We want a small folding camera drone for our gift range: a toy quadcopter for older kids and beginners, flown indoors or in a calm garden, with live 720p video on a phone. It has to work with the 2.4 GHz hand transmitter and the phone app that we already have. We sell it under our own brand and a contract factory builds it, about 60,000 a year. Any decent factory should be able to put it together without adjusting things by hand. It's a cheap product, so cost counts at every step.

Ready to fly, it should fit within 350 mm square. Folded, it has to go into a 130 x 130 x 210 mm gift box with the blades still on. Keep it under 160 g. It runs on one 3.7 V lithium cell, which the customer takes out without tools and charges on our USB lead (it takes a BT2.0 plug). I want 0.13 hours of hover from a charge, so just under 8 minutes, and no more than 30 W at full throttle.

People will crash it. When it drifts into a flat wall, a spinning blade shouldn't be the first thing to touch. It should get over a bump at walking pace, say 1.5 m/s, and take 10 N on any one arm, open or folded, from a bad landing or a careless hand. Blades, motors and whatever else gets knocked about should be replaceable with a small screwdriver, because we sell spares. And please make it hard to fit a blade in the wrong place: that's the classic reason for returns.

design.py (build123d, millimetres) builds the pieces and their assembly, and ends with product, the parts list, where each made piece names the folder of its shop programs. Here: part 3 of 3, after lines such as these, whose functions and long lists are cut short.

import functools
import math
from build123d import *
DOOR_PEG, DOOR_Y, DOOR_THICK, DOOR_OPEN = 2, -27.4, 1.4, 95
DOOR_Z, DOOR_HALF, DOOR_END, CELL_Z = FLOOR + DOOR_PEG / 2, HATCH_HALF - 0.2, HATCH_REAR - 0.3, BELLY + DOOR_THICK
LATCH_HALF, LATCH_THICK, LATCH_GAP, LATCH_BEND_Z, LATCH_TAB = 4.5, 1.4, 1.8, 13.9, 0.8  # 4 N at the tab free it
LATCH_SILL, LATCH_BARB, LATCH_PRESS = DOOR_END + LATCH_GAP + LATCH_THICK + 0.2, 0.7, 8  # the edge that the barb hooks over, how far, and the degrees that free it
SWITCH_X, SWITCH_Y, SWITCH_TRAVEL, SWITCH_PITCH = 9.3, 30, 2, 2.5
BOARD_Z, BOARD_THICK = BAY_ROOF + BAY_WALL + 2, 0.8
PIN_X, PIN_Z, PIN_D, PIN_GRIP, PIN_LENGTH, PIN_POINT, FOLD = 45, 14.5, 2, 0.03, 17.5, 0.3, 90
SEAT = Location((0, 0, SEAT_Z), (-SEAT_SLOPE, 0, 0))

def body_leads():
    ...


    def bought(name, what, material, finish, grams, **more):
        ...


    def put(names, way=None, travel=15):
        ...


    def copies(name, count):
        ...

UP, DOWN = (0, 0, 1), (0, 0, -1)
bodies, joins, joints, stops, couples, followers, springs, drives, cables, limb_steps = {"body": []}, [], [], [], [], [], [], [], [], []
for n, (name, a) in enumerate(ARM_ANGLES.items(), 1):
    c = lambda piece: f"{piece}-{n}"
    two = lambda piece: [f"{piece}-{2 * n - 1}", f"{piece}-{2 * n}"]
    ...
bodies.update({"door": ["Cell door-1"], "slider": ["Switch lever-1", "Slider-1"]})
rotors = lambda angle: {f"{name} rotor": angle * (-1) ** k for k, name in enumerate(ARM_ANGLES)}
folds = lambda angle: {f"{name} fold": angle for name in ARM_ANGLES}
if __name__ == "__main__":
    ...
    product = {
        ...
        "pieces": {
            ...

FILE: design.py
            **bought("Supply socket", "BT2.0 socket, 2 poles, 9 A", "PA66", "white plastic", 0.3), **bought("Supply plug", "BT2.0 plug, 2 poles, 9 A", "PA66", "white plastic", 0.3),
            **bought("Lamp", "yellow LED, 3 mm, 2 V 25 mA", "epoxy", "yellow glass", 0.1), **bought("Tail lamp", "red LED, 3 mm, 2 V 25 mA", "epoxy", "red glass", 0.1),
            **{name: {"bought": f"TAPPING {size}", "finish": "blackened steel"} for name, size in (
                ("Body screw", "1.7x8"), ("Board screw", "1.7x5"), ("Guard screw", "1.7x5"), ("Cowl screw", "1.7x5"), ("Pod screw", "1.7x5"), ("Propeller screw", "1.7x5"),
                ("Keel screw", "1.7x5"), ("Root screw", "1.7x12"), ("Yoke screw", "1.4x5"), ("Video screw", "1.4x5"), ("Carrier screw", "1.4x5"))}},
        "bodies": bodies,
        "joins": joins + [
            ["Nose-1", "Upper shell-1", "press"], ["Bezel-1", "Upper shell-1", "glue"], ["Lens-1", "Bezel-1", "glue"],
            ["Aerial-1", "Flight board-1", "solder"], ["Video socket-1", "Flight board-1", "solder"], ["Switch body-1", "Flight board-1", "solder"],
            ["Video plug-1", "Video socket-1", "press"], ["Supply plug-1", "Supply socket-1", "press"],  # the supply pair hangs on its leads behind the cell
            *[[pad, "Cell bay-1", "glue"] for pad in copies("Cell pad", 2)], ["Barometer pad-1", "Cell bay-1", "glue"]],
        "joints": joints + [
            {"name": "door", "type": "hinge", "on": "body", "moves": "door", "at": [0, DOOR_Y, DOOR_Z], "axis": [-1, 0, 0], "range": [0, DOOR_OPEN],
             "after": {"latch": LATCH_PRESS}, "holds_by": ["Cell door-1", "Lower shell-1"], "lifted": True},
            {"name": "switch", "type": "slide", "on": "body", "moves": "slider", "at": [SWITCH_X, SWITCH_Y, BOARD_Z - 3], "axis": [1, 0, 0], "range": [0, SWITCH_TRAVEL]}],
        "limbs": [{"name": "latch", "of": "Cell door-1", "box": [[-LATCH_HALF - 1, DOOR_END + LATCH_GAP / 2, 0], [LATCH_HALF + 1, LATCH_SILL + 2, LATCH_BEND_Z]],
                   "at": [0, DOOR_END + LATCH_GAP, LATCH_BEND_Z], "axis": [-1, 0, 0], "range": [0, LATCH_PRESS]}],  # both legs of the bow bend
        "stops": stops + [{"joint": "door", "at": 0, "between": ["Cell door-1", "Cell bay-1"]}, {"joint": "door", "at": DOOR_OPEN, "between": ["Cell door-1", "Lower shell-1"]},
                          *[{"joint": "switch", "at": at, "between": ["Switch lever-1", "Switch body-1"]} for at in (0, SWITCH_TRAVEL)]],
        "couples": couples,
        "followers": followers,
        "springs": springs,
        "drives": drives,
        "balances": True,
        # Cell, 3.7 V, cut off by its protection board at 18 A: BT2.0 plug (9 A, 15 A in bursts) and thin-wall 22 AWG pair to the flight board; 5.5 A in hover, 8 A at full throttle, 12 A at most.
        # Motors, 4 x 2 A from the cell, 3 A at most: one CSD17313Q2 (5 A, 20 A in pulses), a PMEG2020EJ diode (2 A, 7 A in pulses) and a 20 milliohm shunt each, 3.6 A plug, 26 AWG pair through the hinge.
        # Blocked rotor: its 0.33 ohm would draw 8 A. The controller reads each shunt every millisecond, trims that motor's pulses to 3 A, and stops all four after 0.3 s at that limit. From the shunts and the cell's voltage it also holds the four together to 28.5 W.
        # Switched rail, 3.7 V, 0.4 A behind a 0.5 A fuse, and all that the switch carries: video board (3-pole plug, with its serial line), and on one transistor four lamps, yellow in front and red behind, 13 to 22 mA each, 30 AWG pairs.
        # Logic, 3.0 V, 60 mA, from the switched rail: controller, gyro, barometer, radio and its aerial. The camera hangs on the video board's ribbon.
        # Stop: the switch takes the logic's supply away, and resistors then pull all four gates down.
        "cables": cables + body_leads(),
        "order": [
            put("Upper shell-1"), put("Cowl-1", (SEAT * Pos(0, 0, 1)).position - SEAT.position), put(copies("Cowl screw", 2), SEAT.position - (SEAT * Pos(0, 0, 1)).position, 32),
            put("Bezel-1", (0, -1, 0), 6), put("Nose-1", (0, -1, 0), 6),
            {"group": "camera", "steps": [put(["Camera-1", "Lens-1"])]}, {"put": ["@camera"], "path": [[0, 5, 0], [0, 0, -28]]},
            put("Video board-1", DOWN, 20), put(copies("Video screw", 2), DOWN, 22), *limb_steps,
            {"group": "board", "steps": [put("Flight board-1"), put([*copies("Motor socket", 4), *copies("Lamp socket", 4), "Video socket-1"], DOWN, 5),
                                         put(["Switch body-1", "Switch lever-1"], DOWN, 5), put("Aerial-1", UP, 5)]},
            put("@board", DOWN, 30), put([*copies("Motor plug", 4), *copies("Lamp plug", 4), "Video plug-1"], DOWN, 14),
            {"group": "bay", "steps": [put("Cell bay-1"), put("Barometer pad-1", UP, 4), put([*copies("Cell pad", 2), "Supply socket-1"], DOWN, 12)]},
            put(copies("Board screw", 4), DOWN, 22), put("@bay", DOWN, 16),
            {"put": ["Supply plug-1"], "path": [[4, 0, 0], [0, 0, -8]]}, put("Cell-1", DOWN, 12),
            put("Cell door-1", DOWN, 12), put("Slider-1", DOWN, 10), put("Lower shell-1", DOWN, 12), put(copies("Body screw", 4) + copies("Keel screw", 4), DOWN, 14)],
        "show": [{"move": {"switch": SWITCH_TRAVEL}, "seconds": 0.3}, {"light": True, "seconds": 0.2}, {"move": rotors(1890), "seconds": 3, "steady": True},
                 {"move": folds(FOLD), "seconds": 1.3}, {"move": folds(0), "seconds": 1.2}],
        "spec": {"grams": 128, "volts": 3.7, "watts": 30, "run_hours": 0.13},
    }
